**To: design. Subject: kick-off, welding robot arm with dress pack**

Our dealers sell to integrators who build laser welding and brazing cells for car bodies. They want a floor-mounted six-axis robot arm that arrives with its process lines already guided. We plan 1,000 a year at a works cost of €40,000 each.

**Ratings**
- Payload 235 kg; reach 2.65 m from the upright axis to the wrist centre.
- Speeds from base to flange: 100, 90, 90, 170, 120 and 190°/s.
- Load moments: 1,200 N m about axes 4 and 5, 600 N m about axis 6.
- Return to a taught point within 0.2 mm at the flange.
- Bare arm: 150° each way at the base, 110° each way at the wrist tilt. With lines fitted, the base must still turn 120° one way and 40° the other.

**Size and mass**
- At most 1,700 kg complete.
- Foot and sockets within 1,150 × 800 mm of floor. Whatever supports the lines may stand out on one side.

**Fixed interfaces**
- Floor: eight M24 anchors on a 400 mm radius, in pairs 15° apart about the diagonals, and two 25 mm guide sleeves on that radius.
- Tool: ISO 9409-1-160-11-M12.
- Our existing controller cabinet: two floor cables, for a size 24 B power socket and a 12-pole M23 signal socket.
- Lines: 70 mm corrugated conduits, up to 5 kg/m when filled. Three must reach the tool. A fourth brings supplies to couplings on the arm.

**Use**
Three shifts among spatter and grinding dust. Dealers' fitters must be able to change any motor on site and find zero without measuring equipment.

**Shop**
We mill, turn (500 mm between centres), hob, grind round work, cut and bend sheet, weld, paint and assemble. We have no gear grinder. Suppliers offer castings, forgings, extrusions, mouldings, springs, heat treatment, plating, electronics, and standard drives and bearings.

The designer's answer:

## What the load asks of each axis

The payload weighs 235 × 9.81 = 2,305 N. I count it at the flange, 200 mm beyond the wrist centre.

- **Axis 3:** 2,305 × 1.397 m = 3,220 N m. The arm's own weight brings this to about 4,900 (estimate).
- **Axis 2:** 2,305 × 2.53 m = 5,830 N m, or about 13,000 with the arm (estimate).
- **Axis 1** only accelerates. The payload's inertia is 235 × 2.85² = 1,909 kg m².

Axis 2 therefore decides the layout.

## Choices at the limits

| Question | Option | Result |
|---|---|---|
| Weight on axis 2 | Drive alone | 13,000 N m against a 7,000 N m reducer: loses |
| | Counterweight 0.6 m behind | 7,700 / (9.81 × 0.6) = 1,310 kg: breaks the mass limit |
| | **Coil springs** | 7,700 N m from a unit of about 180 kg (estimate) |
| Elbow drive | Rod linkage from the shoulder | Extra pivots to grease, beside the lower arm where the lines run |
| | **Drive at the elbow** | 89 kg adds about 990 N m to axis 2; accepted |
| Gears of axis 2 | Our hobbed spur gears | Even 0.06 mm play at 150 mm radius is 1.0 mm at the flange: loses |
| | **Bought cycloidal reducer** | Also on axes 1, 3 and 6 |
| Gears of axis 5 | Two stages | About 10:1 each; a module 4 wheel of 123 teeth is 492 mm across, in a 292 mm cheek |
| | **Three stages** | 105.6:1 inside the cheek |

Axis 2 stands 320 mm forward and 780 mm up. The lower arm is 1,135 long, the elbow rises 200 and the forearm adds 1,182.5. With axis 2 at its +85° limit, the wrist centre reaches 320 + 1,131 + 1,199 = 2,650 mm.

## The spring balancer

A shell swings behind the frame, and its rod pulls on the lower arm 224 mm from axis 2. Three nested springs have rates of 45, 29 and 25 N/mm. At +85° they are shortened by 371, 366 and 316 mm and pull 35 kN on a 220 mm lever, which gives 7,700 N m. The outer two alone would give 27 kN; the third uses the space inside them. The middle one is wound left-handed, so that coils cannot drop between their neighbours. About 7,000 N m at most is left for the drive (estimate).

## Six drives from three motor sizes

| Axis | Holds, N m | Rated / peak, N m | Ratio | Motor holds / rated, N m |
|---|---|---|---|---|
| 1 | inertia only | 3,100 / 7,800 | 185 | – / 42 |
| 2 | 7,000 | 7,000 / 17,500 | 203.5 | 34 / 42 |
| 3 | 4,900 | 4,900 / 12,250 | 192.75 | 25 / 42 |
| 4 | 1,200 | 1,410 / 2,800 | 79.3 | 15 / 19 |
| 5 | 1,200 | 1,500 / 2,800 | 105.6 | 11 / 19 |
| 6 | 600 | 690 / 1,900 | 121 | 5 / 7 |

Three motor sizes and our own gears on axes 4 and 5 serve the cost aim. Without a gear grinder, those gears are hobbed again after hardening, with a carbide hob, and paired by size to 0.06 mm of play per mesh. Hobbed only once, they would need 0.16 to 0.2 mm, to cover hardening growth and scatter of the centres.

Axis 4 runs in two taper roller bearings about 355 mm apart. The payload puts 2,305 × 1.536 / 0.355 = 10 kN on the front one. The forearm's thinnest tube is 178 × 152 mm. Even the whole 12,250 N m peak of axis 3 gives only 47 MPa there, and 84 MPa in the 132 × 102 mm arm shaft; ductile iron yields above 200.

Posts with polyurethane rings stop axes 2, 3 and 5. On axis 1 a 49 mm steel pin meets a lug. At peak torque it takes 7,800 / 0.275 = 28 kN on a 115 mm lever, or 282 MPa. In a harder crash it bends and is renewed.

## Castings, bar and sheet

At 1,000 a year, sand-casting patterns pay and welded links would cost more labour. Ductile iron is cheaper and stiffer than aluminium, and hollow links keep the mass down.

| Pieces | Material | Process and what it asks |
|---|---|---|
| Base, frame, arms, arm shaft, housings, balancer castings | Ductile iron | Sand cast, machined; 1.2° draft, 3 mm stock |
| Gear, cable and motor covers | A356 | Sand cast, machined |
| Wheels and pinions | 16MnCr5 | Turned, hobbed, case-hardened, seats ground, teeth hobbed again |
| Trunnions, ear shaft, stop posts | 42CrMo4 | Turned from heat-treated bar |
| Protection tubes, rod guide, tool disc, stop pin | C45 | Turned; seal lands hardened and ground |
| Balancer rod | Hardened shaft steel | Sawn, ground, chromed |
| Springs | Spring steel | Coiled by the spring maker |
| Boxes, lids, covers | S235 | Laser-cut, bent where needed, coated |
| Pole with its bracket and foot plate, retractor bracket, flange clamps | S355 | Sawn or laser-cut, bent where needed, coated |
| Line-carrying plates, retractor tubes | 6061-T6 | Laser-cut or sawn, coated |
| Two circuit boards | FR4 | Bought etched and populated |

The lathe takes 500 mm, so the forearm is screwed to a separate 435 mm arm shaft. The frame's upright stands over the opening of reducer 1, so two 22 mm ribs under the deck carry it to the reducer's flange.

Motors, reducers, bearings, seals, plugs and the clamps for cables, conduits and tubes are bought.

## Motor cables inside, process lines outside

One harness rises through a 108 mm bore in axis 1, passes the lower arm and enters the hollow forearm from behind. Axis 4 twists 1,270 mm of it by 300°, or 236°/m; the cable is a 360°/m type. Motor 6's leads lie in a coil round axis 5, which bends them without twisting.

Two conduits start on a pole beside the base. One feeds a box on the lower arm, where a bulkhead has ten holes for couplings; the other runs on to the wrist. Two more leave the box for the wrist. Two filled spans of about 2 m hang half their weight on the pole's head: 2 × 1 m × 5 kg/m × 9.81 = 98 N. I allow three times that, 300 N, for jerks. The longer spans and the hanger that the check below asks for can put their whole weight there: (4 + 0.34 + 0.55) m × 5 kg/m × 9.81 = 240 N. Three times that, 720 N, pulling sideways 773 mm above the upper clamp, gives 185 MPa in the 40 × 3 mm tube, which S355 bears. The bracket's 10 mm leg, 94 mm wide where its strut ends, would see 720 × 830 / 1,570 = 380 MPa, above the yield of 355, and must be made thicker.

The three wrist conduits pass through spring retractors with 330 mm of stroke. They pull 60 N at rest, the weight of about 1.2 m of filled conduit, and 320 N at the end.

## Building and servicing

1. Join frame, reducer 1 and base; add the lower arm.
2. Build the upper arm on the bench and hang it.
3. Thread the harness, then clamp it.
4. Fit the balancer under a press, then the wrist.
5. Fill with oil, calibrate, and add the dress pack.

Motors 1 to 4 unscrew from outside, motor 5 under the cable cover, and motor 6 behind its cup, once its leads are unplugged under the cable cover. A gauge bar in notches sets zero on axes 1, 4, 5 and 6; an 8 mm pin does so on axes 2 and 3.

## Check against the brief

- **Payload 235 kg:** missed at the full wrist moment. With the load at the flange, static torque is within the ratings by estimate, with no margin on axes 2 and 3. A tool centred 300 mm ahead of the flange adds 690 N m and exceeds both reducers' rated torque, though not their peak. The brief's 1,200 N m about axis 5 allows 1,200 / 2,305 − 0.2 = 0.32 m, or 740 N m more, so axes 2 and 3 need reducers rated for at least 7,740 and 5,640 N m, which add mass and cost. The changes that this list still asks for hold up the release of the model that follows, which has none of them yet. The frame sees about 200 MPa at the peak of axis 2 (estimate), so the iron's grade must be set and its fatigue worked out before release. To be tested.
- **Reach:** met, 2,650 mm.
- **Speeds:** to be tested. Motors must turn up to 3,830 rpm. Axis 2 at rated torque and full speed asks 11 kW of a 7.5 kW motor, so only in bursts; axes 3, 4 and 6 also ask more than rated power. The motors give that at about 1,700 to 2,500 rpm, so their torque at full speed must be had from the maker first.
- **Wrist moments:** within the drives' ratings, 1,410, 1,500 and 690 N m; the life of gears and bearings under them is to be tested.
- **Return within 0.2 mm:** to be tested. Hobbed only once, axis 5 would keep about 4 arcmin of play (estimate), or 0.23 mm at the flange. With the tilt at 90°, the 3 arcmin of axis 4 (estimate) would add 0.17 mm at right angles to that, which makes 0.29 mm in all when the load changes side. Hobbed again and paired to 0.06 mm of play per mesh, axes 5 and 4 keep 2.5 and 1.6 arcmin, or 0.15 and 0.09 mm, which makes 0.17 mm for these two. The tool's weight normally holds both to one side. The bought reducers' lost motion has yet to be added: on axis 1, 0.24 arcmin is already 0.2 mm at 2.85 m.
- **Bare travel:** met, ±170° and ±130°. With the hose arm pointing inward, the tilt is limited to ±95°.
- **Base travel with lines:** missed on the 40° side, and on the 120° side with axis 2 fully forward. The conduit to the box comes taut at about +20° (estimate). The controller's limit is +50°, and using all the limits together needs 340 mm more there and 550 mm more in the other pole conduit. Both must be cut longer by at least that, and a spring hanger on the pole must take up their slack, which would otherwise lie on the floor as the arm turns toward the pole. Its clearance to arm and floor is to be checked. On the 120° side, with axis 2 at +85°, hood and process box meet the pole at about −117°, and further round the lower arm does too. Either the controller must hold axis 2 back as the base nears the pole, or pole or box must move until the whole range is clear; which, and by how much, has to be worked out. Until then the cell needs a software zone there. The rest of that side is to be tested.
- **Mass:** met as drawn. The budget is 1,390 kg; the pieces add up to about 1,515 kg (estimate), over budget but under 1,700. Whether the bigger reducers, hanger and hose arm fit in the 185 kg left has to be worked out.
- **Floor:** met for foot and sockets, 1,004 × 720 mm. Missed for the pole: it stands out on the right, and its head also leans more than 500 mm further back than the sockets. Will the buyer allow this second side? If not, pole, foot plate and rings must move in from the right until they stand out only at the back, and their clearance and that of the conduits to sockets and balancer has to be worked out. Upright on its present foot, the pole would be struck by the balancer.
- **Anchors, flange, sockets:** met: eight 28 mm holes in pairs 15° apart and two of 25 mm, all on a 400 mm radius; eleven M12 on a 160 mm circle; 24 B and 12-pole M23 sockets.
- **Lines:** met for the one to the couplings. Its conduit runs on for 200 mm beyond its last ring, into the box; ended at the ring, it would leave about 170 mm of lines uncovered. Missed for the three to the tool: their conduits end in rings on the wrist, and the lines run on uncovered to a clamp on the flange's hose arm. These three must run on to rings on a wider, stronger hose arm. Slack, retractor stroke and the controller's limits for axes 5 and 6 have to be worked out for that, as a full turn of axis 6 would wind the conduits round the wrist. The leg of the pole's bracket must be made thicker, as worked out above; conduit weight on pole and retractors is then to be tested.
- **Three shifts, dust and spatter:** O-rings, lip seals and foam gaskets; to be tested. The inner balancer spring has the widest swing, between about 180 and 640 MPa (estimate), so the fatigue life of all three must be calculated before release.
- **Motor change and zero:** motor change is missed on axes 2 and 3. A motor takes its axis's brake with it, so these two need a bolt-on lock for at least 11,600 and 8,500 N m, half as much again as the estimated 7,740 and 5,640. Its shape and its seats on the castings have to be worked out. The tool must come off before motors 4 to 6 do. Motors 4 and 5 bring pinions that are paired by size with the wheels in the arm, so that size must be marked beside each of the two, and a new motor ordered with a pinion of it. Axis 1 can't be set by a notch in the base alone, so the frame has one to match. The rest is provided for; to be tested with a fitter.
- **Cost:** not costed; the pieces and labour must be priced against the €40,000. Iron castings, three motor sizes and hobbed gears serve it.

design.py (build123d, millimetres) builds the pieces and their assembly, and ends with product, the parts list, where each made piece names the folder of its shop programs. Its other words: bodies: what moves as one, the first standing still; joins: how the copies of a body hold; joints: a tree, each at 0 in the pose drawn; stops: copies that meet at the end of a range; loops: pins that close a linkage; couples: gears, screws, belts and cables; springs: their two ends; cables: drawn only; order: each copy with the way it comes from, and how far; show: about six seconds of the product at work; stands: false if it is held, hung or bolted down; mounted: what a wall, door or bench holds; yearly: how many are made in a year; spec: the ratings, loads, sizes and flows of such a product; drives: what moves each axis; tools: tool points with their payload; harnesses: wires and cables with their ends, holds and runs, cut to length; tolerances: datums, sizes and fits that matter, by piece. Part 1 of 5:

FILE: design.py
"""Six-axis welding robot, 235 kg at 2.65 m, with its process dress pack."""

import math
from collections import defaultdict
from contextlib import contextmanager
from functools import cache
from typing import NamedTuple

from build123d import *


def polar(radius, angle, centre=(0, 0)):
    return centre[0] + radius * math.cos(math.radians(angle)), centre[1] + radius * math.sin(math.radians(angle))


def circle_of(count, d, centre=(0, 0), start=None):
    """Evenly spaced spots on a bolt circle, half a step off the first axis unless start is given."""
    return [polar(d / 2, (180 / count if start is None else start) + k * 360 / count, centre) for k in range(count)]


def grid(us, vs):
    return [(u, v) for u in us for v in vs]


# ---------------------------------------------------------------- axes
SHOULDER = (320, 780)  # axis 2, forward of axis 1 and above the floor
LOWER_ARM, ELBOW_RISE, FOREARM, FLANGE = 1135, 200, 1182.5, 200
POSE = {2: -10, 3: 10}
TRAVEL = {1: (-170, 170), 2: (-65, 85), 3: (-180, 70), 4: (-300, 300), 5: (-130, 130), 6: (-360, 360)}
DRESSED_LIMIT_3 = -130  # a little beyond this the retractor's bracket strikes the plate on the lower arm; an extra damper, which comes off with the dress pack, ends the travel here
# The ranges are the robot's own. The conduits are cut for the cell's job, and the dress pack comes with the limits that the controller keeps while it is fitted.
# That of axis 5 holds while the hose arm points inward.
DRESSED_TRAVEL = {**TRAVEL, 1: (-170, 50), 3: (DRESSED_LIMIT_3, 40), 4: (-180, 180), 5: (-95, 95)}
SPEED = {1: 100, 2: 90, 3: 90, 4: 170, 5: 120, 6: 190}
PAYLOAD = 235

# ---------------------------------------------------------------- general
STOCK = 3  # machining stock on castings
SLOPE = 0.021  # draft, 1.2 degrees
PRESS, SEAT, SLIP = 0.04, 0.02, 0.04  # a pressed shaft and a bearing seat lie over their bore, a pilot under it
CUP = 0.045  # the seat of a taper bearing's cup lies under its size: P7
PITCH = {3: 0.5, 4: 0.7, 5: 0.8, 6: 1, 8: 1.25, 10: 1.5, 12: 1.75, 16: 2, 20: 2.5}
CLEAR = {3: 3.4, 4: 4.5, 5: 5.5, 6: 6.6, 8: 9, 10: 11, 12: 13.5, 16: 17.5, 20: 22}
HEAD = {3: (5.5, 2.5), 4: (7, 3), 5: (8.5, 4), 6: (10, 5), 8: (13, 6), 10: (16, 8), 12: (18, 10), 16: (24, 14), 20: (30, 17)}
WASHERS = {12: (24, 13, 2.5), 16: (30, 17, 3)}  # outside, bore, thickness
G_HALF, M12_FINE = (20.955, 1.814), (12, 1.5)  # oil plug threads
PLUGS = {G_HALF: ("Oil plug", "G1/2", 14, 26, 4, 10), M12_FINE: ("Wrist oil plug", "M12x1.5", 12, 17, 3, 6)}  # DIN 908: length, head, its height, key
CORD, GROOVE = 3.53, 2.75  # O-rings
COVER_CORD, COVER_GROOVE = 2, (2.5, 1.6)  # O-rings along the rims of the covers
FOAM, FOAM_GAP = 3, 2  # strips under the sheet metal lids, free and squeezed
SHIM, SHIM_SOLD = 2, 4  # a laminated ring, peeled before fitting to the gauged gap and the preload of its pair of taper bearings
NOTCH, ZERO_PIN = 12, 8  # at zero, a gauge bar drops into the notches of two links, or a pin passes their holes
CLINCH = {4: (5.4, 7.9, 2), 6: (8.7, 11, 4)}  # nuts in sheet: hole, body, height
TAPERS = {32930: (150, 210, 38, 3900), 32926: (130, 180, 32, 2400), 32920: (100, 140, 25, 1150), 32916: (80, 110, 20, 550), 32005: (25, 47, 15, 110)}  # bore, outside, width, grams
SEALS = {180: (180, 210, 15), 120: (120, 150, 12), 100: (100, 120, 12), 80: (80, 100, 10), 50: (50, 68, 8)}
SHIMS = {126: (126.2, 152), 80: (80.2, 96), 40: (40.2, 56), 37: (37, 46.8)}
EAR_BEARING, CRADLE_BEARING = (40, 80, 23), (45, 85, 19)
CIRCLIP = (3, 7.2, 8.6, 3.5, 11)  # DIN 472, 85 x 3: thickness, width, lugs, plier holes, gap
CIRCLIP_GROOVE, CIRCLIP_EDGE = (88.5, 3.15), 5.3  # DIN 472: across and wide, and the bore left beyond it

# taper roller bearing 32005 of the gear shafts
IDLER_BORE = 25  # bore
IDLER_OD = 47  # outside diameter
IDLER_T = 15  # width in all, back to back
IDLER_B = 15  # width of the inner ring
IDLER_CW = 11.5  # width of the outer ring
IDLER_RI = 0.6  # inner ring: corner radius at the back, smallest
IDLER_RO = 0.6  # outer ring: corner radius at the back, smallest
IDLER_ROLLER = 5.2  # roller diameter, middle
IDLER_N = 19  # rollers
IDLER_ANGLE = 15.996  # outer raceway from the axis
IDLER_LEAN = 13.995  # roller axis from the shaft's axis
IDLER_APEX = -65.17  # height where the cones meet
IDLER_S = 74.429  # from there to the roller's middle


# ---------------------------------------------------------------- bought drives
class Motor(NamedTuple):
    square: float
    length: float
    pilot: float
    circle: float
    screw: int
    flange: float
    shaft: float
    shaft_out: float
    socket_at: float
    socket_d: float
    socket_out: float
    resolver_at: float = 0


LARGE = Motor(180, 370, 130, 200, 12, 18, 32, 40, 335, 36, 100, 293)
MEDIUM = Motor(130, 225, 110, 145, 8, 12, 35, 20, 105, 24, 72, 147)
SMALL = Motor(100, 195, 80, 115, 8, 10, 16, 28, 62, 18, 53)  # it has leads in place of sockets
RESOLVER_SOCKET = 14


class Reducer(NamedTuple):
    """Levels run from the face of the case flange that seats, toward the output."""
    outside: float
    pilot: float
    flange: float
    back: float
    output: float
    carrier: float
    case_screws: tuple  # count, circle, thread
    output_screws: tuple
    case_seal: float
    output_seal: float
    hollow: float = 0


REDUCER_1 = Reducer(450, 383, 30, 53, 47, 340, (24, 424, 12), (16, 280, 16), 392, 183.74, 138)
REDUCER_2 = Reducer(395, 335, 35, 35, 95, 290, (16, 368, 12), (12, 220, 16), 342, 151.99)
REDUCER_3 = Reducer(325, 266, 30, 28, 90, 240, (16, 300, 12), (12, 200, 16), 273, 151.99)
REDUCER_6 = Reducer(189, 150, 20, 14, 46, 130, (12, 174, 8), (10, 80, 12), 155, 104)
SUN = 0.12  # an input gear, as a share of its carrier

# ---------------------------------------------------------------- base
BASE_TOP, BASE_RIM, BASE_SHOULDER, BASE_UNDER, BASE_PARTING, FOOT_TOP = 205, 210, 204, 175, 15, 50
BASE_SKIN = [(0, 15), (332, 15), (329, 118), (321, 127), (264, 136), (241, 188), (238, BASE_SHOULDER), (192, BASE_SHOULDER), (186, BASE_RIM + STOCK), (167, BASE_RIM + STOCK), (166, BASE_TOP + STOCK), (0, BASE_TOP + STOCK)]
BASE_ROOM = [(0, -40), (298, -40), (299, 23), (319, 33), (317, 107), (309, 116), (254, 125), (234, 166), (224, 176), (170, 176), (162, 172), (57, 172), (57, 240), (0, 240)]
FOOT = [(185, 240), (190, 360), (350, 360), (377, 335), (377, 195), (245, 185)]
QUARTERS = grid((1, -1), (1, -1))
ANCHORS = [polar(400, diagonal + off) for diagonal in (45, 135, 225, 315) for off in (-7.5, 7.5)]  # for the M24 bolts of the foundation
GUIDE_HOLES, GUIDE_D = [polar(400, diagonal) for diagonal in (135, 315)], 25  # for the foundation's two guide sleeves
FOOT_HOLES = [(298, 338), (350, 305)]
RIBS = 24
SKIRT_SEAT, SKIRT_SEATS = 308.5, [(-100, 62), (100, 62)]  # each takes an M16 screw of the fork lift pockets
TUNNEL_BACK, TUNNEL_HALF, TUNNEL_TOP, TUNNEL_FLOOR = -385, 215, 202, 33
BOX_SCREWS = grid((-198, 198), (55, 160))
LID_SCREWS = grid((-366,), (-150, 0, 150))
BOX_BACK, BOX_HALF, BOX_LOW, BOX_TOP, BOX_CHAMFER, LID_BACK, SHEET, THICK_SHEET = -585, 260, 12, TUNNEL_TOP - FOAM_GAP, 44, -627, 2.5, 6
LIP_SCREW, BOX_OUTLET = (-560, 192), (0, 78)
POWER_AT, SIGNAL_AT = (-20, 85), (80, 85)
POWER_SCREWS = grid((POWER_AT[0] - 65, POWER_AT[0] + 65), (POWER_AT[1] - 16, POWER_AT[1] + 16))  # bulkhead housing of size 24 B: 130 x 32
SIGNAL_SCREWS = circle_of(4, 40, SIGNAL_AT)
BOTTOM_SCREWS = circle_of(8, 642)
BASE_EARTH, DECK_EARTH, LUG = (-160, 110), (-25, -172), 1
BAR_AT, BAR_SIZE, BAR_WAYS, BAR_PITCH = (POWER_AT[0], 140), 12, 11, 9  # the earth bar
BAR_SCREWS = grid((BAR_AT[0] - 58, BAR_AT[0] + 58), BAR_AT[1:])
TUBE_1, TUBE_SEAL, TUBE_SCREWS = 120, 120.24, circle_of(4, 142)
BASE_SUMP, BASE_DRAIN, BASE_DRAIN_SEAT, MARK_1 = (0, 80), (0, 188), 236, 62

# ---------------------------------------------------------------- frame
FRAME_SEAT, DECK_UNDER, DECK = BASE_TOP + REDUCER_1.output, 377, 395
BOWL_SKIN = [(0, 249), (240, 249), (240, 290), (246, 298), (290, 362), (295, 372), (295, 405), (0, 405)]
BOWL_ROOM = [(0, 215), (188.5, 215), (188.5, 292), (230, 300), (276, 368), (274, 374), (270, DECK_UNDER - 0.5), (265, DECK_UNDER), (62, DECK_UNDER), (62, 430), (0, 430)]
DECK_RIBS, DECK_RIB, DECK_RIB_UNDER = (95, 150), 22, 345  # two arches over the centre gear carry the upright to the reducer's flange: places, thickness at the crown, underside
DECK_RIB_HAUNCH, DECK_RIB_ROOT = 25, 6  # radii
DECK_PAD = (24, 5)  # across and deep, under each blind thread over the oil
MOTOR_1_AT = (-140, 135)
APRON, APRON_SIDE = [(205, 366), (234, 366), (321, 411), (393, 522), (372, 536), (303, 430), (240, 397), (205, 397)], -196  # the wall that rises from the deck in front of the lower arm
UPRIGHT = [(95, 380, 20), (300, 378, 22), (*SHOULDER, 215), (95, 800, 20)]
UPRIGHT_RIB, UPRIGHT_BACK, UPRIGHT_EYE = [(88, 390), (88, 670)], 75.5, (22, 770)  # the rib along its rear edge, and a thread for a lifting eye
UPRIGHT_TOE = [(-35, 485), (-85, 394)]  # that rib runs out into the deck: y and height
SEAT_2, UPRIGHT_SIDE, MOTOR_2_SEAT = -30, -26, 80
STOP_RADIUS_2, STOP_RADIUS_3, DAMPER_D, DAMPER_LENGTH = 245, 215, 60, 25
STOP_POST, STOP_POCKET, STOP_GRIP = 40, 36, 15  # a damper's post, its depth in the casting, and the seat of its screw
DAMPERS_2 = [polar(STOP_RADIUS_2, angle, SHOULDER) for angle in (163, -39)]
STOP_LUGS_2 = [polar(STOP_RADIUS_2, angle) for angle in (61, 83)]  # on the lower arm
ZERO_2, ZERO_3 = (230, 72), (198, -90)  # radius and angle of the pin holes
STOP_PIN_AT, STOP_PIN_D, STOP_PIN_SEAT, STOP_PIN_LENGTH, STOP_BLOCK = (275, 0), 49, 350, 138, 324
STOP_PIN_DEPTH, STOP_PIN_SCREW = 48, 14
FRAME_PLUG, SHOULDER_PLUG = (-50, -225), polar(160, 90, SHOULDER)
SHOULDER_DRAIN = polar(183, -90, SHOULDER)
BOARD_FACE, BOARD_WINDOW, BOARD_REBATE, BOARD_COVER = 150, (108, 268, 436, 608), 7, (86, 290, 425, 622)
BOARD_SCREWS = grid((94, 282), (440, 522, 604))
HARNESS_IN, HARNESS_OUT, GROMMETS = (270, 460), (335, 520), {"Large grommet": (72, 29, 15), "Small grommet": (72, 24, 15), "Box grommet": (64, 32, SHEET)}  # hole, bore, wall
MEASUREMENT_BOARD, BRAKE_BOARD, BOARD_THICK, STANDOFF = ((188, 490), (144, 96)), ((188, 574), (144, 56)), 1.6, 12  # middle and size
BATTERY_AT, BATTERY_RIVETS = (-63, 27), [(12.3, -17.6), (25.8, 4.7), (39.3, -17.6)]  # pin 1 of the holder for a PP3 block, and its holes from there
BUTTONS = [(BRAKE_BOARD[0][0] + 20 * k - 50, BRAKE_BOARD[0][1] + 14) for k in range(6)]

# ---------------------------------------------------------------- balancer
TRUNNION, BALANCER_Y = (-350, 665), -194
CRANK_RADIUS, CRANK_ANGLE = 224, 193  # the ear shaft on the lower arm
CRANK = polar(CRANK_RADIUS, CRANK_ANGLE)
SHELL_R, SHELL_RIB, SHELL_BACK, SHELL_NOSE, SHELL_BOSS, LIFTING_BOSS, SPRING_SEAT = 175, 185, -210, 368, 195, 212, 330
LID_R, LID_PARTING = 204, 14
LID_SCREW_SPOTS = [polar(186, quarter + off) for quarter in (45, 135, 225, 315) for off in (-16, 0, 16)]
LID_THICK, LID_CAP_SCREWS = 20, circle_of(4, 140)
CRADLE_GAP, CRADLE_THICK, CRADLE_LEAN = 198, 30, 25
CRADLE_LIP = 2.5  # the shoulder behind the bearing
CRADLE_HOLES = grid((110, 170), (-26, 26))
CRADLE_PINS, SPRING_PIN = [(110, 0), (185, 0)], (16, 40)  # they carry the pull of the springs
ROD_D, ROD_LENGTH, EAR_NECK, EAR_HALF = 50, 548, 85, 22
ROD_GROUND = ROD_D - 0.1  # room for its chrome and its play in the bushes
EAR_R, EAR_PORTS = 54, (115, -115)  # grease ports, in degrees from the rod's line
PORT_SCREW = (6, 8)  # headless and flush, as the eye's rim passes close by the lower arm's hub
ROD_GUIDE, GUIDE_BACK, GUIDE_COLLAR, ROD_BUSH, ROD_WIPER = 70, 90, (78, 8), (55, 50), (60, 7)  # the last three: across and long
WIPER_SEAT = SHELL_NOSE - 12  # its lip stays on the rod when that is right in
# Together the springs pull 13 kN with the lower arm upright and 35 kN at the end of its travel. Of the 13 kN m on axis 2 they leave its drive 7 at most.
# Their ends are closed and ground, and the middle one is wound left-handed, so that no coil can drop between its neighbour's. They lie 10 and 9 apart, each on a pilot at both ends.
SPRINGS = {"Outer spring": (314, 28, 5.75, 660), "Middle spring": (238, 22, 8, 655), "Inner spring": (176, 18, 10.5, 605)}  # across, wire, active coils, free length
PISTON_D, PISTON_BACK, PISTON_RIM, PISTON_SEAT, PISTON_FRONT = 310, -26, -24, -10, 11
PILOT_HEIGHT, PILOT_PLAY = 20, 1.5
EAR = polar(CRANK_RADIUS, CRANK_ANGLE - POSE[2], SHOULDER)
EAR_DISTANCE = math.dist(EAR, TRUNNION)
PISTON_AT = EAR_DISTANCE - EAR_NECK - ROD_LENGTH
SPRING_FITTED = SPRING_SEAT - PISTON_AT - PISTON_SEAT

# ---------------------------------------------------------------- lower arm: z along it from axis 2
ARM_PARTING, ARM_SIDE, ARM_PAD, ARM_WALL = -270, -415, -430, 12
HUB_2, HUB_3 = SEAT_2 - REDUCER_2.output, -240
ELBOW_ON_ARM = (0, LOWER_ARM)
# z, rear x, front x, outer y, inner y, radii of the rear outer, front outer and inner corners
ARM_ROWS = [(0, -158, 158, -328, -140, 40, 40, 30), (130, -146, 226, -350, -140, 60, 50, 30), (230, -114, 252, -395, -150, 105, 52, 36), (340, -102, 250, ARM_SIDE, -168, 116, 54, 40),
            (600, -120, 218, ARM_SIDE, -205, 116, 54, 40), (850, -140, 188, ARM_SIDE, -215, 110, 54, 40), (930, -147, 180, -408, -218, 92, 50, 36), (1135, -164, 164, -312, -244, 20, 20, 18)]
ARM_ROOM = [(0, -128, 130, -316, -164, 32, 32, 20), (130, -132, 213, -337, -162, 48, 38, 20), (230, -100, 239, -382, -163, 92, 40, 26), (340, -90, 238, -403, -180, 104, 42, 28),
            (600, -108, 206, -403, -217, 104, 42, 28), (850, -128, 176, -403, -227, 98, 42, 28), (930, -135, 168, -395, -230, 80, 38, 24), (1030, -143, 160, -348, -243, 46, 24, 16)]
CARRIER_BOSSES = grid((-16, 48), (380, 872))
ARM_CLAMPS, ARM_CLAMP_SEAT, ARM_OVALS = [(100, 370), (100, 610)], ARM_SIDE - 3, [(30, 255), (120, 240)]
ARM_EARTH, ARM_BOND, PROCESS_BOND = (20, 30), (165, 470), (-20, 45)  # earth studs: in the shoulder's recess, and at both ends of the process box's bond
RECESS_2, RECESS_3, ELBOW_FLOOR = -157, -270, -290
ELBOW_COVER_SCREWS = circle_of(4, 252, ELBOW_ON_ARM)
LUG_FACE, LUG_GAP, LUG_SLOT, LUG_BOSS = -266, 26, 28, 60  # half the gap between the milled bosses, and of the cored slot round them

# ---------------------------------------------------------------- upper arm: x along axis 4, from above axis 3
ELBOW = (0, -ELBOW_RISE)
SEAT_3, MOTOR_3_SEAT, DAMPER_SEAT, DAMPER_LEAD = HUB_3 + REDUCER_3.output, 60, -184, 17.5
DAMPERS_3 = [polar(STOP_RADIUS_3, -90 + angle, ELBOW) for angle in (TRAVEL[3][1] + DAMPER_LEAD, DRESSED_LIMIT_3 - DAMPER_LEAD, TRAVEL[3][0] - DAMPER_LEAD)]
GEAR_CASE = [(0, 0, 185), (312, -55, 65), (312, 75, 65)]
CASE_JOINT, CASE_FRONT, COVER_BACK, COVER_BOSS, COVER_SEATS, HOUSING_FRONT = -230, -132, -294, -306, -256, 240
CASE_SCREWS = [polar(172, angle) for angle in (90, 135, 180, 225, 270)] + [(165, -140), (165, 149), (325, -105), (325, 125), (364, 10)]
CASE_DOWELS, CASE_SEAL = [(85, -158), (245, 137)], 20.5
CASE_STEP, MOTOR_4_WALL = 222, 15  # beyond the step the case is thin, under motor 4
MOTOR_4_SEAT, REAR_BEARING, FRONT_BEARING, IDLER_SEAT, COVER_IDLER = -199, -170, 220, -177, -253
SHAFT_BACK, SHAFT_FRONT, SHAFT_BORE, WHEEL_4_SEAT, TUBE_4 = -185, 250, 84, -211, 80
SHAFT_ROOM = [(0, SHAFT_BACK + 30), (38, SHAFT_BACK + 30), (51, SHAFT_BACK + 43), (51, SHAFT_FRONT - 43), (38, SHAFT_FRONT - 30), (0, SHAFT_FRONT - 30)]
WHEEL_4_SCREWS, FOREARM_SCREWS = circle_of(12, 107), circle_of(12, 120)
WRIST_SCREWS = [polar(106, way * angle) for way in (1, -1) for angle in range(40, 160, 20)]  # a driver passes above and below the forearm's side pads
FOREARM_WALL, FOREARM_END, WRIST_FLANGE = 272, 630, 21
WRIST_DOWEL, DISC_DOWEL = (0, 106), (26, 0)
SIDE_PAD, SIDE_PAD_SCREWS = -128, grid((190,), (28, 58))  # for the user's hose clamp; screws keep its threads clean
POSTS, PAD_TOP, POST_HEIGHT = grid((-108, 62), (-82, -12)), 135, 103
ELBOW_PLUG, ELBOW_EARTH, CASE_PLUG, CASE_VENT = (128, -160), (130, -215), (145, 95), (235, 85)
ELBOW_DRAIN, CASE_DRAIN = (0, -347), (0, -128)

# spur stages: module, teeth of pinion and wheel, shift of the pinion, play of the mesh as hobbed
STAGE_4A, STAGE_4B = (2, 12, 112, 0.4, 0.06), (3, 12, 102, 0.4, 0.06)
STAGE_5A, STAGE_5B, STAGE_5C = (2, 12, 73, 0.4, 0.06), (2.5, 17, 75, 0.2, 0.06), (4, 15, 59, 0.3, 0.06)
# The shop has no gear grinder, so the teeth are hobbed again after hardening, with a carbide hob, and paired by size. Axis 4 keeps 1.6 arcmin and axis 5 keeps 2.5.
# Hobbed only once, they would need 0.16 to 0.2 of play, for 0.1 % of growth and 0.1 out of round from hardening, and the scatter of the centres
JOURNAL, HUB_WIDTH, PINION_STUB, PINION_DEPTH, RUN_OUT = 25, 23, 22, 15, 17
LIGHT_SEAT, HEAVY_SEAT = (30, 30 + PRESS), (50, 50 + 2 * PRESS)  # a wheel's bore and its shaft
KEY, KEYWAY_IN_SHAFT, KEYWAY_IN_HUB = (8, 7, 20), 4, 3.3


def centres(stage):
    return stage[0] * (stage[1] + stage[2]) / 2


IDLER_4 = (centres(STAGE_4B), 0)
MOTOR_4_AT = (IDLER_4[0] + centres(STAGE_4A), 0)

# ---------------------------------------------------------------- wrist: from the wrist centre
WRIST_BACK = FOREARM_END - FOREARM
CHEEK = [(0, 0, 146), (-385, 0, 108)]
FORK_HALF, THROAT, GEAR_FACE, CABLE_FACE, DOME_TOP, CABLE_TOP, CHEEK_FLOOR = 112, 245, -155, 150, -215, 196, 122
SHAFT_5B = (-centres(STAGE_5C), 0)
SHAFT_5A = (SHAFT_5B[0] - centres(STAGE_5B), 0)
MOTOR_5_AT = (SHAFT_5A[0] - centres(STAGE_5A), 0)
MOTOR_5_SEAT, INNER_SEATS, OUTER_SEATS, FAR_BEARING = -95, -124, -189, 119
CHEEK_SCREWS = [(x, z * way) for x, z in (polar(135, 30), polar(135, 90), (-150, 120.5), (-300, 105.5), polar(97, 135, (-385, 0))) for way in (1, -1)]
CHEEK_DOWELS, CHEEK_SEAL, CHEEK_RIM, WHEEL_5_ROOM = [(-75, 128), (-370, -98.5)], 17.5, 25, 248
WRIST_PLUGS, WRIST_DRAIN, WRIST_DRAIN_SEAT, FLANGE_HOLE = [(-104, 42), (-104, -48)], (-50, -100), -204, (-535, 53)
DOME_SEATS, CABLE_SEATS = -173, 168
CONDUIT_BOSSES = [(-380, 20), (-270, 55), (-130, -60)]
TILT_SIDE, TILT_PILOT, TILT_BACK, TILT_FRONT, MOTOR_6_SEAT = 80, 76, -62, 122, SMALL.socket_at
HUB_SCREWS, TRUNNION_SCREWS, CUP_SCREWS = circle_of(10, 76), circle_of(6, 60), circle_of(4, 163)
HUB_PINS, TRUNNION_TOP = circle_of(2, 42, start=0), FAR_BEARING + 7
TRUNNION_COLLAR = TAPERS[32916][1] - 1  # it closes the bore, and keeps the grease in the bearing
WHEEL_5_SEAT, TILT_PLUG, TILT_PLUG_SEAT = 137, (98, 0), 83
STOP_5, STOP_5_BOSS, WRIST_DAMPER = (-124, 0), 140, (70, 36, 85, 110)  # the post, the top of its boss, and its ring: outside, bore and levels
TILT_LUG = [polar(radius, 32.5) for radius in (109, 131)]  # either end of the lug meets the ring 1.5 degrees past the travel
DISC, DISC_SEAT = 200, 179
INPUT_REACH = {1: DECK - FRAME_SEAT - REDUCER_1.back - 15, 2: MOTOR_2_SEAT - SEAT_2 - REDUCER_2.back - 2, 3: MOTOR_3_SEAT - SEAT_3 - REDUCER_3.back - 2, 6: TILT_FRONT - MOTOR_6_SEAT - REDUCER_6.back - 2}

# ---------------------------------------------------------------- cable clamps: bore, height of its centre, screw distance
CLAMPS = {"Large cable clamp": (32, 45, 52), "Medium cable clamp": (20, 30, 40), "Small cable clamp": (11, 30, 30)}
BLOCK_NUTS = 20  # their top, above the foot
BASE_CLAMP, DECK_CLAMP, DECK_HEADING = (-348, 0), (35, -135), -90
SHOULDER_CLAMP, SHOULDER_HEADING, BRACKET_FACE, BRACKET_SCREWS = (165, 560), 55, -330, [(120, -232), (152, -205)]
TOP_CLAMP, TOP_CLAMP_SEAT = (200, -20), 130
BARREL_CLAMPS = [((75, -320), 180), ((-182, -222), 180)]
FOREARM_CLAMP, FOREARM_CLAMP_SEAT, CHEEK_CLAMP, CHEEK_HEADING = (560, 0), -68, (-190, 45), 15
LEAD_CLIP, CLIP_SCREW = (11, 15, 2), (60, 0)  # the clip's bore, its distance from the screw and its tab
LEAD_PILLARS, PILLAR_HEIGHT, LEAD_CARRIER = [polar(30, angle) for angle in (0, 60)], 30, 6  # two spacers on the trunnion bear the clip's carrier

# ---------------------------------------------------------------- dress pack
CONDUIT, RING_BORE, RING_D, RING_WIDTH, RING_HEIGHT, RING_SCREWS, PLATE = 70, 90, 140, 36, 75, 40, 10
SLEEVE_HALF, CORRUGATION, SLEEVE_FLUTES = 32, (8, 2), 16  # the conduit's corrugation: pitch, and how deep a rib enters it
POLE_D, POLE_WALL, POLE_LENGTH, POLE_Y, POLE_LEAN, POLE_HEIGHT, POLE_SCREWS = 40, 3, 1020, -410, 31, 45, 56
POLE_CLAMPS, POLE_START = (258, 292), 130  # up the bracket's leg
POLE_HEAD, HEAD_CLAMPS, HEAD_RINGS = 1065, (-45, 5), [((-44, -62), -4), ((30, 109), 2), ((100, 109), 0)]
PLATE_SCREWS = grid((-392, -362), (-455, -365))
OUTRIGGER_RINGS = [((-488, 707), 95), ((-342, -69), 85)]  # spot and heading on the lower arm
BOX_RINGS = [((-212, 648), 118), ((-64, 748), 122), ((39, -128), 88)]
PROCESS_AT, PROCESS_LEAN, PROCESS_BOX, HOOD = (-48, 304), 11.5, (396, 480, 198), (270, 356, 68)
PROCESS_SCREWS, BULKHEAD_SCREWS, HOOD_SCREWS, HOOD_DROP = grid((-16, 48), (140,)), [(-50, 212), (138, 212)], grid((-90, 90), (-140, 140)), -10
BOX_ENTRIES, BOX_ENTRY = grid((49,), (55, 100, 145)), (34, 30)  # in the top of the process box
HOOD_NUTS = [(u, v + HOOD_DROP) for u, v in HOOD_SCREWS]
RETRACTOR_FACE, RETRACTOR_RINGS, RETRACTOR_START, RETRACTOR_LENGTH = -578, (-115, 375), -150, 565
RETRACTORS = [(160, "-Y"), (-8, "-Y"), (-105, "+Y")]  # height, and the side of the plate; the third lies behind the second
RETRACTOR_SCREWS = grid((-45, -7), (75, 130))
RETRACTOR_D, TUBE_COLLAR = 100, (116, 16)
COLLAR_WIDTH, RETRACTOR_STROKE, RETRACTOR_WALL, BUSH_DEPTH, BUSH_SCREW = 30, 330, 2, 25, 9
RETRACTOR_SPRING = (87, 5.3, 18, 560)  # across, wire, active coils, free length; it has a tenth of play in its tube
RETRACTOR_FITTED = RETRACTOR_LENGTH - 2 * BUSH_DEPTH - COLLAR_WIDTH
CLAMP_THICK, CLAMP_LUG, HOSE_ARM = 12, 119, 335
HOSE_CLAMP = [((HOSE_ARM, 0), 0)]
WRIST_RINGS = [((-385, 80), 15), ((-185, 70), 35), ((40, 55), 75)]


# ================================================================ features
AXES = {"X": Vector(1, 0, 0), "Y": Vector(0, 1, 0), "Z": Vector(0, 0, 1)}
FEATURES = []  # the features of the pieces built so far, in order; the programs are written from them


def level_plane(axis, level):
    """Spots on it are (y, z), (x, z) or (x, y)."""
    return {"X": Plane.YZ.offset(level), "Y": Plane.XZ.offset(-level), "Z": Plane.XY.offset(level)}[axis]


class Side(NamedTuple):
    """A flat face: the way it looks, and its level on that axis."""
    way: str
    level: float
    frame: Location = Location()

    @property
    def sign(self):
        return 1 if self.way[0] == "+" else -1

    @property
    def normal(self):
        return self.up(1).point() - self.point()

    def up(self, by):
        return self._replace(level=self.level + self.sign * by)

    def flipped(self):
        return self._replace(way=("-" if self.sign > 0 else "+") + self.way[1])

    def point(self, spot=(0, 0)):
        return (self.frame * Pos(level_plane(self.way[1], self.level).from_local_coords(tuple(spot)))).position

    def at(self, spot=(0, 0), turn=0):
        """A place on the face, z pointing out of it and x at the angle turn."""
        return Plane(self.point(spot), self.point(polar(1, turn, spot)) - self.point(spot), self.normal).location


def belt(circles):
    """The face inside a belt that runs anticlockwise round circles (u, v, r); it passes behind those with a negative r."""
    runs = []
    for (u0, v0, r0), (u1, v1, r1) in zip(circles, circles[1:] + circles[:1]):
        out = math.degrees(math.atan2(v1 - v0, u1 - u0) - math.acos((r0 - r1) / math.hypot(u1 - u0, v1 - v0)))
        runs.append((polar(r0, out, (u0, v0)), polar(r1, out, (u1, v1)), out))
    with BuildSketch() as sketch:
        with BuildLine():
            for (u, v, r), before, run in zip(circles, runs[-1:] + runs, runs):
                sweep_angle = (run[2] - before[2]) % 360 - (360 if r < 0 else 0)
                if r:
                    ThreePointArc(before[1], polar(r, before[2] + sweep_angle / 2, (u, v)), run[0])
                Line(run[0], run[1])
        make_face()
    return sketch.sketch.face()


def corners(points, radius):
    """The circles of a polygon with round corners; a point may bring its own radius."""
    if sum(a[0] * b[1] - b[0] * a[1] for a, b in zip(points, points[1:] + points[:1])) < 0:
        points = points[::-1]
    circles = []
    for a, p, b in zip(points[-1:] + points, points, points[1:] + points[:1]):
        coming, going = (math.degrees(math.atan2(q[1] - o[1], q[0] - o[0])) for o, q in ((a, p), (p, b)))
        turn = (going - coming + 180) % 360 - 180
        r = math.copysign(p[2] if len(p) > 2 else radius, turn)
        circles.append((*polar(r / math.cos(math.radians(turn / 2)), coming + turn / 2 + 90, p), r))
    return circles


def oblong(u0, u1, v0, v1, radius=0):
    return corners([(u0, v0), (u1, v0), (u1, v1), (u0, v1)], radius)


def square(width, radius, centre=(0, 0), turn=0):
    return corners(circle_of(4, width * math.sqrt(2), centre, 45 + turn), radius)


def disc(d, centre=(0, 0)):
    return [(*centre, d / 2)]


def inset(circles, by):
    return [(u, v, r - by) for u, v, r in circles]


def outline(circles):
    if len(circles) > 1:
        return belt(circles)
    with BuildSketch() as sketch:
        with Locations(circles[0][:2]):
            Circle(circles[0][2])
    return sketch.sketch.face()


def prism(axis, circles, start, end, mode=Mode.ADD):
    extrude(level_plane(axis, start) * outline(circles), abs(end - start), dir=AXES[axis] * math.copysign(1, end - start), mode=mode)


def stack(axis, circles, levels, mode=Mode.ADD):
    """A ruled loft of one outline through (level, inset)."""
    loft([level_plane(axis, level) * outline(inset(circles, by)) for level, by in levels], ruled=True, mode=mode)


def drafted(axis, circles, start, end, parting=0, edge=0):
    """An extrusion with draft from the parting, and a broken edge at its far ends."""
    levels = {level: abs(level - parting) * SLOPE for level in (start, end, min(max(parting, start), end))}
    for level, way in ((start, 1), (end, -1)):
        if edge and (parting - level) * way > 0:
            levels[level + way * edge] = abs(level + way * edge - parting) * SLOPE
            levels[level] += edge
    stack(axis, circles, sorted(levels.items()))


def revolved(axis, profile, centre=(0, 0), mode=Mode.ADD):
    """A revolve of (radius, level) about an axis through centre."""
    plane = level_plane(axis, 0)
    origin, radial = plane.from_local_coords(tuple(centre)), -plane.y_dir
    with BuildSketch(Plane(origin, radial, radial.cross(AXES[axis]))) as sketch:
        with BuildLine():
            Polyline(*profile, close=True)
        make_face()
    revolve(sketch.sketch, Axis(origin, AXES[axis]), mode=mode)


def turned(profile, edge=0.8, sharp=0):
    """A turned body about z: (diameter, z) anticlockwise round its half section. Outside corners are chamfered, but for those at the diameter sharp."""
    points, broken = [Vector(d / 2, z) for d, z in profile], []
    for a, p, b in zip(points[-1:] + points, points, points[1:] + points[:1]):
        coming, going = (p - a).normalized(), (b - p).normalized()
        size = min(edge, 0.4 * (p - a).length, 0.4 * (b - p).length)
        broken += [p - coming * size, p + going * size] if 2 * p.X not in (0, sharp) and coming.cross(going).Z > 0.99 else [p]
    broken = [(p.X, p.Y) for p in broken]
    FEATURES.append(dict(kind="turned", profile=broken))
    revolved("Z", broken)


def relieved(d, z0, z1):
    """A neck in a turned body."""
    FEATURES.append(dict(kind="relief", d=d, start=z0, end=z1))
    revolved("Z", [(d / 2, z0), (d, z0), (d, z1), (d / 2, z1)], mode=Mode.SUBTRACT)


def sleeve(outside, bore, z0, z1, edge=0.8):
    turned([(bore, z0), (outside, z0), (outside, z1), (bore, z1)], edge)


@cache
def cutter(*profile):
    with BuildPart() as tool:
        revolved("Z", [(0, profile[0][1]), *profile])
    return tool.part


def sink(side, spots, *profile):
    add([side.at(spot, 17) * cutter(*profile) for spot in spots], mode=Mode.SUBTRACT)


def faced(side, circles, band=None, over=STOCK + 2, how="open"):
    """A machined face within an outline, or a band along it. It lies open, is walled, is a ring round a boss, is the back of a collar, or is reached through a bore: a back face, or both sides of a gap."""
    FEATURES.append(dict(kind="face", side=side, circles=circles, band=band, over=over, how=how))
    face = outline(circles) - outline(inset(circles, band)) if how in ("ring", "collar") else outline(circles)
    extrude(level_plane(side.way[1], side.level) * face, over, dir=side.normal, mode=Mode.SUBTRACT)


def bored(side, centre, d, depth, cored=None, over=1, lead=1):
    """A flat-bottomed seat with a lead-in; cored is the hole that is there before."""
    FEATURES.append(dict(kind="bore", side=side, centre=centre, d=d, depth=depth, cored=d - 2 * STOCK if cored is None else cored, over=over, lead=lead))
    mouth = [(d / 2 + lead, over), (d / 2 + lead, 0), (d / 2, -lead)] if lead else [(d / 2, over)]
    sink(side, [centre], *mouth, (d / 2, -depth), (0, -depth))


def recessed(side, centre, bore, d, width):
    """A circlip's groove in a bore, from the level of the side inward."""
    FEATURES.append(dict(kind="recess", side=side, centre=centre, bore=bore, d=d, width=width))
    sink(side, [centre], (d / 2, 0), (d / 2, -width), (0, -width))


def drilled(side, spots, d, depth, over=1, kind="drill", tip=0.18):
    FEATURES.append(dict(kind=kind, side=side, spots=spots, d=d, depth=depth, over=over))
    sink(side, spots, (d / 2, over), (d / 2, -depth), (0, -depth - tip * d))


def reamed(side, spots, d, depth, over=1):
    drilled(side, spots, d, depth, over, "ream")


def spotfaced(side, spots, d, over):
    """Flat seats for screw heads, at the level of the side."""
    FEATURES.append(dict(kind="spot", side=side, spots=spots, d=d, depth=0, over=over))
    sink(side, spots, (d / 2, over), (d / 2, 0), (0, 0))


def tapped(side, spots, thread, depth, over=1):
    d, pitch = thread if isinstance(thread, tuple) else (thread, PITCH[thread])
    core, deep = round((d - pitch) * 20) / 20 if d < 14 else math.floor((d - pitch) * 4) / 4, depth + 2.5 * pitch
    FEATURES.append(dict(kind="tap", side=side, spots=spots, d=core, depth=deep, over=over, thread=d, pitch=pitch, length=depth))
    sink(side, spots, (d / 2, over), (d / 2, -depth), (core / 2, -depth), (core / 2, -deep), (0, -deep - 0.18 * core))


def grooved(side, circles):
    """The groove for a cover's O-ring, along an outline."""
    width, depth = COVER_GROOVE
    FEATURES.append(dict(kind="groove", side=side, circles=circles, width=width, depth=depth))
    extrude(level_plane(side.way[1], side.level) * (outline(inset(circles, -width / 2)) - outline(inset(circles, width / 2))), depth, dir=-side.normal, mode=Mode.SUBTRACT)


def notched(side, start, end, over):
    """A zero mark."""
    faced(side, [(*start, NOTCH / 2), (*end, NOTCH / 2)], over=over, how="walled")


def stop_pockets(side, spots):
    for spot in spots:
        bored(side, spot, STOP_POST, STOP_POCKET, cored=0)
    tapped(side.up(-STOP_POCKET), spots, 12, 22)


def gear_of(stage, wheel):
    """Module, teeth, shift and share of the play of a stage's wheel or pinion."""
    return stage[0], stage[2 if wheel else 1], -stage[3] if wheel else stage[3], stage[4] / 2


def tip_d(gear):
    return gear[0] * (gear[1] + 2 + 2 * gear[2])


def hobbed(gear, z0, z1):
    """The rim between two levels becomes involute teeth of 20 degrees, with a tooth on +x."""
    module, teeth, shift, backlash = gear
    FEATURES.append(dict(kind="teeth", module=module, teeth=teeth, shift=shift, backlash=backlash, start=z0, end=z1))
    pitch_r, alpha = module * teeth / 2, math.radians(20)
    base_r, root_r, tip_r = pitch_r * math.cos(alpha), pitch_r - (1.25 - shift) * module, tip_d(gear) / 2
    half = (module * (math.pi / 2 + 2 * shift * math.tan(alpha)) - backlash) / 2 / pitch_r + math.tan(alpha) - alpha
    low = max(base_r, root_r)

    def flank(r, tooth, way):
        roll = math.acos(min(base_r / r, 1))
        return Vector(polar(r, tooth * 360 / teeth + way * math.degrees(half - math.tan(roll) + roll)))

    edges = []
    for tooth in range(teeth):
        for way in (1, -1):
            edges.append(Edge.make_spline([flank(low + (tip_r - low) * (k / 4) ** 1.5, tooth, way) for k in range(5)]))
            edges += [Edge.make_line(flank(root_r, tooth, way), flank(low, tooth, way))] if low > root_r else []
        edges.append(Edge.make_three_point_arc(flank(tip_r, tooth, -1), flank(tip_r, tooth, 0), flank(tip_r, tooth, 1)))
        edges.append(Edge.make_three_point_arc(flank(root_r, tooth, 1), flank(root_r, tooth + 0.5, 0), flank(root_r, tooth + 1, -1)))
    revolved("Z", [(root_r - 0.4, z0), (tip_r + 1, z0), (tip_r + 1, z1), (root_r - 0.4, z1)], mode=Mode.SUBTRACT)
    extrude(Pos(0, 0, z0) * Face(Wire.combine(edges)[0], [Wire.make_circle(root_r - 0.6)]), z1 - z0, dir=(0, 0, 1))


class Panel(NamedTuple):
    """A flat of a sheet metal piece: where its underside lies in the piece and in the blank."""
    place: Location
    flat: Location
    t: float


def panel(t, circles, place=Location(), flat=Location()):
    face = outline(circles)
    FEATURES.append(dict(kind="panel", panel=Panel(place, flat, t), face=face))
    extrude(place * face, t, dir=Plane(place).z_dir)
    return Panel(place, flat, t)


def bend_radius(t):
    return t if t < 3 else 1.5 * t


def edge_of(a, b):
    return Pos(*a) * Rot(0, 0, math.degrees(math.atan2(b[1] - a[1], b[0] - a[0])))


def pivot_of(t, angle):
    return t + bend_radius(t) if angle > 0 else -bend_radius(t)


def folded(place, t, a, b, angle):
    """Where the flange on an edge of the flat at place comes to lie."""
    return place * edge_of(a, b) * Pos(0, 0, pivot_of(t, angle)) * Rot(angle, 0, 0) * Pos(0, 0, -pivot_of(t, angle))


def flange(parent, a, b, angle, shape):
    """A flange to the left of the parent's edge from a to b. shape is its length, or its outline with u along that edge."""
    t, width, r = parent.t, math.dist(a, b), bend_radius(parent.t)
    edge, k = edge_of(a, b), 0.38 if r <= t else 0.43
    allowance = math.radians(abs(angle)) * (r + k * t)
    FEATURES.append(dict(kind="bend", flat=parent.flat * edge, width=width, allowance=allowance, angle=angle, radius=r, k=k))
    root = parent.place * edge
    revolve(root * (Plane.XZ * outline(oblong(0, width, 0, t))), Axis((0, 0, pivot_of(t, angle)), (math.copysign(1, angle), 0, 0)).located(root), abs(angle))
    circles = shape if isinstance(shape, list) else oblong(0, width, 0, shape)
    return panel(t, circles, folded(parent.place, t, a, b, angle), parent.flat * edge * Pos(0, allowance))


def window(sheet, circles):
    face = outline(circles)
    FEATURES.append(dict(kind="window", panel=sheet, face=face))
    extrude(sheet.place * face, sheet.t, dir=Plane(sheet.place).z_dir, mode=Mode.SUBTRACT)


def pair(spot, heading, apart):
    """Two screws across the heading of a clamp."""
    return [polar(apart / 2, heading + way, spot) for way in (90, -90)]


def ring_screws(rings):
    return [screw for spot, heading in rings for screw in pair(spot, heading, RING_SCREWS)]


def case_spots(reducer, centre=(0, 0)):
    return circle_of(*reducer.case_screws[:2], centre)


def output_spots(reducer, centre=(0, 0)):
    return circle_of(*reducer.output_screws[:2], centre)


def motor_spots(motor, centre=(0, 0), turn=0):
    return circle_of(4, motor.circle, centre, 45 + turn)


def motor_seat(side, motor, centre, over, depth, turn=0, wall=0):
    """Face, pilot and threads for a motor's flange. Through a wall, the pilot is bored from behind, in one set-up with the seats of the gears."""
    faced(side, square(motor.square + 4, 14, centre, turn), motor.square / 3, over, "walled")
    if wall:
        bored(side, centre, motor.pilot + 0.2, 1.5)  # its mouth
        bored(side.up(-wall).flipped(), centre, motor.pilot, wall, lead=0)
    else:
        bored(side, centre, motor.pilot, 7)
    tapped(side, motor_spots(motor, centre, turn), motor.screw, depth)


def cast(outside, cores):
    add(outside)
    for core in cores:
        add(core, mode=Mode.SUBTRACT)


# ================================================================ base and frame
def foot_outline(sx, sy):
    return corners([(x * sx, y * sy) for x, y in FOOT], 18)


@cache
def base_outside():
    with BuildPart() as rib:
        loft([Plane.XY.offset(120) * outline(oblong(215, 316, -14, 14, 6)), Plane.XY.offset(198) * outline(oblong(215, 250, -10, 10, 6))])
    with BuildPart() as leg:
        loft([Plane.XY.offset(z) * outline(oblong(230, reach, -half, half, 12)) for z, reach, half in ((BASE_PARTING, 368, 138), (52, 366, 134), (131, 330, 100))], ruled=True)
    with BuildPart() as part:
        revolved("Z", BASE_SKIN)
        with PolarLocations(0, RIBS, 180 / RIBS):
            add(rib.part)
        with PolarLocations(0, 4, 45):
            add(leg.part)
        for quarter in QUARTERS:
            drafted("Z", foot_outline(*quarter), BASE_PARTING, FOOT_TOP, BASE_PARTING, 4)
            drafted("Z", inset(foot_outline(*quarter), 6), -STOCK, BASE_PARTING, BASE_PARTING)
        drafted("Z", oblong(TUNNEL_BACK - 25, -150, -TUNNEL_HALF - 4, TUNNEL_HALF + 4, 16), BASE_PARTING, TUNNEL_TOP, BASE_PARTING, 6)
        drafted("Z", oblong(-325, -250, -19, 19, 9), 195, 258, 195, 4)  # stop lug
    return part.part


@cache
def base_cores():
    with BuildPart() as leg:
        loft([Plane.XY.offset(z) * outline(oblong(200, reach, -half, half, 12)) for z, reach, half in ((44, 350, 120), (112, 322, 92))], ruled=True)
    with BuildPart() as room:
        revolved("Z", BASE_ROOM)
        prism("X", oblong(-180, 180, TUNNEL_FLOOR, 171, 20), TUNNEL_BACK - 10, -170)
        prism("X", oblong(-180, 180, 100, 184, 20), TUNNEL_BACK - 10, -260)
        prism("X", oblong(-203, 203, 62, 183, 20), TUNNEL_BACK + 26, -235)
        prism("X", oblong(-230, 230, 5, 212), TUNNEL_BACK - 40, TUNNEL_BACK)
        with PolarLocations(0, 4, 45):
            add(leg.part)
        prism("Z", oblong(-350, -225, -70, 70, 20), 171, 190, Mode.SUBTRACT)  # pad under the stop lug
        prism("X", [(*BASE_EARTH, 27), (-200, BASE_EARTH[1], 27)], TUNNEL_BACK, TUNNEL_BACK + 22, Mode.SUBTRACT)
        prism("Y", disc(44, BASE_DRAIN), 165, 260, Mode.SUBTRACT)
        for spot, way in grid(SKIRT_SEATS, (1, -1)):
            prism("Y", disc(40, spot), way * 270, way * 330, Mode.SUBTRACT)
    return [room.part]

def make_base():
    top, rim, under, floor, drain = Side("+Z", BASE_TOP), Side("+Z", BASE_RIM), Side("-Z", BASE_UNDER), Side("-Z", 0), Side("+Y", BASE_DRAIN_SEAT)
    with BuildPart() as part:
        cast(base_outside(), base_cores())
        for quarter in QUARTERS:
            faced(floor, foot_outline(*quarter))
        faced(under, disc(320), 105, how="walled")
        bored(under, (0, 0), TUBE_1 + 9, GROOVE, cored=TUBE_1 - 2 * STOCK, lead=0)
        tapped(under, TUBE_SCREWS, 6, 14)
        faced(rim, disc(384), 28)
        bored(rim, (0, 0), REDUCER_1.carrier, BASE_RIM - BASE_TOP, cored=TUBE_1 - 2 * STOCK)
        bored(top, (0, 0), TUBE_1, 34)
        spotfaced(top.up(-5), [(0, BASE_SUMP[1] - 4)], 24, 6)  # leads the oil from the reducer's bore to the drain
        drilled(top, [BASE_SUMP], 14, BASE_TOP - BASE_DRAIN[1] + 3)
        spotfaced(drain, [BASE_DRAIN], 30, 14)
        tapped(drain, [BASE_DRAIN], G_HALF, 17)
        drilled(drain, [BASE_DRAIN], 14, BASE_DRAIN_SEAT - BASE_SUMP[1] - 2)
        notched(Side("+Y", 227), (MARK_1, BASE_SHOULDER - 12), (MARK_1, BASE_RIM), 12)
        drilled(top, output_spots(REDUCER_1), CLEAR[16], 35)
        spotfaced(Side("+Z", FOOT_TOP - 2), ANCHORS, 48, 4)
        spotfaced(Side("-Z", FOOT_TOP + 1), ANCHORS, 28, FOOT_TOP + 2)
        for spot in GUIDE_HOLES:
            bored(floor, spot, GUIDE_D, FOOT_TOP + 1, cored=0)
        tapped(Side("+Z", FOOT_TOP), [(x * sx, y * sy) for x, y in FOOT_HOLES for sx, sy in QUARTERS], 10, 24)
        tapped(Side("-X", TUNNEL_BACK), BOX_SCREWS + [BASE_EARTH], 6, 14)
        spotfaced(Side("-X", TUNNEL_BACK + 2), [BASE_EARTH], 24, 3)
        tapped(Side("+Z", TUNNEL_TOP), LID_SCREWS, 6, 12)
        drilled(Side("-Z", BASE_PARTING), [BASE_CLAMP], CLEAR[8], 20)
        tapped(Side("-Z", BASE_PARTING), BOTTOM_SCREWS, 6, 11)
        for way in ("-Y", "+Y"):
            for spot in SKIRT_SEATS:
                faced(Side(way, 0).up(SKIRT_SEAT), square(26, 6, spot), over=11, how="walled")
            tapped(Side(way, 0).up(SKIRT_SEAT), SKIRT_SEATS, 16, 24)
    return part.part


def cradle_spots(holes):
    return [polar(across, CRADLE_LEAN, polar(along, CRADLE_LEAN - 90, TRUNNION)) for along, across in holes]


BOARD_SEAL = inset(oblong(*BOARD_WINDOW, 12), -BOARD_REBATE)
DECK_CLAMP_SCREWS = pair(DECK_CLAMP, DECK_HEADING, CLAMPS["Large cable clamp"][2])
EARS = corners([(-374, 376), (-128, 376), (-248, 600), (-364, 600)], 22)


@cache
def frame_outside():
    with BuildPart() as part:
        revolved("Z", BOWL_SKIN)
        prism("X", corners([(-310, 402 - 310 * SLOPE), (0, 402), (310, 402 - 310 * SLOPE), (310, 420), (-310, 420)], 0), -310, 310, Mode.SUBTRACT)
        loft([level_plane("Y", y) * outline(inset(oblong(-300, x, 364, 400, 12), -y * SLOPE)) for y, x in ((-1, 270), (-200, 236), (-380, -120))], ruled=True)  # web to the cradle
        drafted("Y", corners(APRON, 8), APRON_SIDE, 0)
        drafted("Y", EARS, BALANCER_Y - CRADLE_GAP - STOCK, BALANCER_Y + CRADLE_GAP + STOCK)
        drafted("Y", UPRIGHT, UPRIGHT_SIDE, MOTOR_2_SEAT + STOCK, edge=7)
        drafted("Y", disc(404, SHOULDER), SEAT_2 - STOCK, 0)
        for spot in DAMPERS_2:
            drafted("Y", [(*SHOULDER, 170), (*spot, 38)], SEAT_2 - STOCK, 42)
        drafted("Y", [(*UPRIGHT_RIB[0], 9), (*UPRIGHT_RIB[1], 9)], UPRIGHT_SIDE - 14, 0, edge=3)
        loft([level_plane("Y", y) * outline(inset([(*UPRIGHT_RIB[0], 9), (UPRIGHT_RIB[0][0], z, 9)], -y * SLOPE)) for y, z in UPRIGHT_TOE], ruled=True)
        drafted("Y", [(*SHOULDER, 170), (*polar(*ZERO_2, SHOULDER), 14)], UPRIGHT_SIDE, 0)
        drafted("Y", corners([(79, 384), (328, 384), (425, 600), (400, 640), (79, 640)], 16), 0, BOARD_FACE + STOCK)  # board compartment
        drafted("Y", oblong(236, STOP_BLOCK, STOP_PIN_SEAT - STOCK, 414, 8), -46, 46)
    return part.part


def deck_rib_section(x, y):
    """It thickens from the parting, as draft for the core."""
    half, root = DECK_RIB / 2 + abs(y) * SLOPE, DECK_UNDER + 0.5
    side = [(half, FRAME_SEAT, 0), (half, root, DECK_RIB_ROOT), (half + 2 * DECK_RIB_ROOT, root, 0), (half + 2 * DECK_RIB_ROOT, DECK, 0)]
    return level_plane("Y", y) * outline(corners([(x + way * u, z, r) for way in (1, -1) for u, z, r in side[::way]], 0))


@cache
def frame_cores():
    with BuildPart() as ribs:
        for x in DECK_RIBS:
            loft([deck_rib_section(x, y) for y in (-REDUCER_1.pilot, 0, REDUCER_1.pilot)], ruled=True)
            span = math.sqrt((REDUCER_1.pilot / 2) ** 2 - (x - DECK_RIB / 2 - STOCK) ** 2)
            prism("X", oblong(-span, span, BASE_TOP, DECK_RIB_UNDER, DECK_RIB_HAUNCH), x - DECK_RIB, x + DECK_RIB, Mode.SUBTRACT)
    with BuildPart() as bowl:
        revolved("Z", BOWL_ROOM)
        add(ribs.part, mode=Mode.SUBTRACT)
        prism("Z", disc(116, STOP_PIN_AT), 296, 380, Mode.SUBTRACT)
        for spot in (*BRACKET_SCREWS, *DECK_CLAMP_SCREWS, DECK_EARTH):
            stack("Z", disc(DECK_PAD[0], spot), [(DECK_UNDER - DECK_PAD[1], 4), (DECK_UNDER + 1, 0)], Mode.SUBTRACT)
        prism("Z", disc(LARGE.pilot - 2 * STOCK, MOTOR_1_AT), 360, 430)
    with BuildPart() as shoulder:
        revolved("Y", [(0, -70), (164.5, -70), (164.5, 8), (190, 10), (196, 16), (196, 52), (186, 60), (62, 60), (62, 120), (0, 120)], SHOULDER)
    with BuildPart() as compartment:
        prism("Y", [(108, 412, 14), (318, 412, 14), (400, 556, 12), (*SHOULDER, -212), (110, 670, 16)], -11, 67)
        prism("Y", corners([(95, 404), (320, 404), (394, 560), (270, 560), (270, 612), (95, 612)], 14), 76, 135)
        prism("Y", corners([(96, 405), (318, 405), (385, 555), (255, 555), (165, 611), (96, 611)], 14), 60, 80)
        prism("Y", oblong(*BOARD_WINDOW, 12), 130, 190)
        prism("Y", disc(GROMMETS["Large grommet"][0], HARNESS_IN), -70, 0)
        prism("Y", disc(GROMMETS["Small grommet"][0], HARNESS_OUT), 130, 190)
    with BuildPart() as saddle:
        prism("X", oblong(BALANCER_Y - 172, BALANCER_Y + 172, 406, 640, 35), -400, -110)
    return [bowl.part, shoulder.part, compartment.part, saddle.part]


def make_frame():
    under, deck, seat, pin = Side("-Z", FRAME_SEAT), Side("+Z", DECK), Side("-Y", SEAT_2), Side("-Z", STOP_PIN_SEAT)
    with BuildPart() as part:
        cast(frame_outside(), frame_cores())
        faced(under, disc(484), 56)
        bored(under, (0, 0), REDUCER_1.pilot, 22)
        tapped(under, case_spots(REDUCER_1), 12, 24)
        notched(Side("+Y", 227), (MARK_1, FRAME_SEAT), (MARK_1, FRAME_SEAT + 12), 12)  # in line with the base's
        faced(pin, disc(54, STOP_PIN_AT), over=52, how="walled")
        bored(pin, STOP_PIN_AT, STOP_PIN_D, STOP_PIN_DEPTH + 4, cored=0, lead=0)
        tapped(Side("+X", STOP_BLOCK), [(0, STOP_PIN_SEAT + STOP_PIN_SCREW)], 8, 28)
        tapped(Side("-X", UPRIGHT_BACK), [UPRIGHT_EYE], 12, 22)
        motor_seat(deck, LARGE, MOTOR_1_AT, 9, 29, 45)
        bored(Side("-Z", DECK_UNDER), (0, 0), 150, 14, cored=124)
        faced(deck, [(*spot, 20) for spot in pair(DECK_CLAMP, DECK_HEADING, 60)], over=9, how="walled")
        tapped(deck, DECK_CLAMP_SCREWS, 6, 13)
        faced(deck, oblong(96, 180, -310, -182, 12), over=9, how="walled")
        tapped(deck, BRACKET_SCREWS, 8, 13)
        spotfaced(deck, [FRAME_PLUG], 60, 6)
        spotfaced(deck, [DECK_EARTH], 30, 6)
        tapped(deck, [DECK_EARTH], 6, 13)
        tapped(deck, [FRAME_PLUG], G_HALF, 25)
        faced(seat, disc(408, SHOULDER), 42)
        for spot in DAMPERS_2:
            faced(seat, disc(190, [0.8 * s + 0.2 * c for s, c in zip(spot, SHOULDER)]))
        bored(seat, SHOULDER, REDUCER_2.pilot, 22)
        tapped(seat, case_spots(REDUCER_2, SHOULDER), 12, 24)
        stop_pockets(seat, DAMPERS_2)
        reamed(Side("-Y", UPRIGHT_SIDE), [polar(*ZERO_2, SHOULDER)], ZERO_PIN, 29)
        motor_seat(Side("+Y", MOTOR_2_SEAT), LARGE, SHOULDER, 5, 24)
        spotfaced(Side("+Y", MOTOR_2_SEAT), [SHOULDER_PLUG], 30, 5)
        tapped(Side("+Y", MOTOR_2_SEAT), [SHOULDER_PLUG], G_HALF, 25)
        faced(Side("+Y", BOARD_FACE), corners([(76, 424), (348, 424), (428, 600), (402, 643), (76, 643)], 12), how="walled")
        faced(Side("+Y", BOARD_FACE - FOAM_GAP), BOARD_SEAL, 12, FOAM_GAP, "walled")
        tapped(Side("+Y", BOARD_FACE), BOARD_SCREWS, 6, 18)
        tapped(Side("+Y", BOARD_FACE), [SHOULDER_DRAIN], G_HALF, 18)
        drilled(Side("+Y", BOARD_FACE), [SHOULDER_DRAIN], 14, 102)
        for ear in (Side("-Y", BALANCER_Y - CRADLE_GAP), Side("+Y", BALANCER_Y + CRADLE_GAP)):
            faced(ear, corners([(-390, 428), (-125, 428), (-235, 605), (-390, 605)], 12), how="walled")
            tapped(ear, cradle_spots(CRADLE_HOLES), 16, 31)
            drilled(ear, cradle_spots(CRADLE_PINS), SPRING_PIN[0], 28)
    return part.part
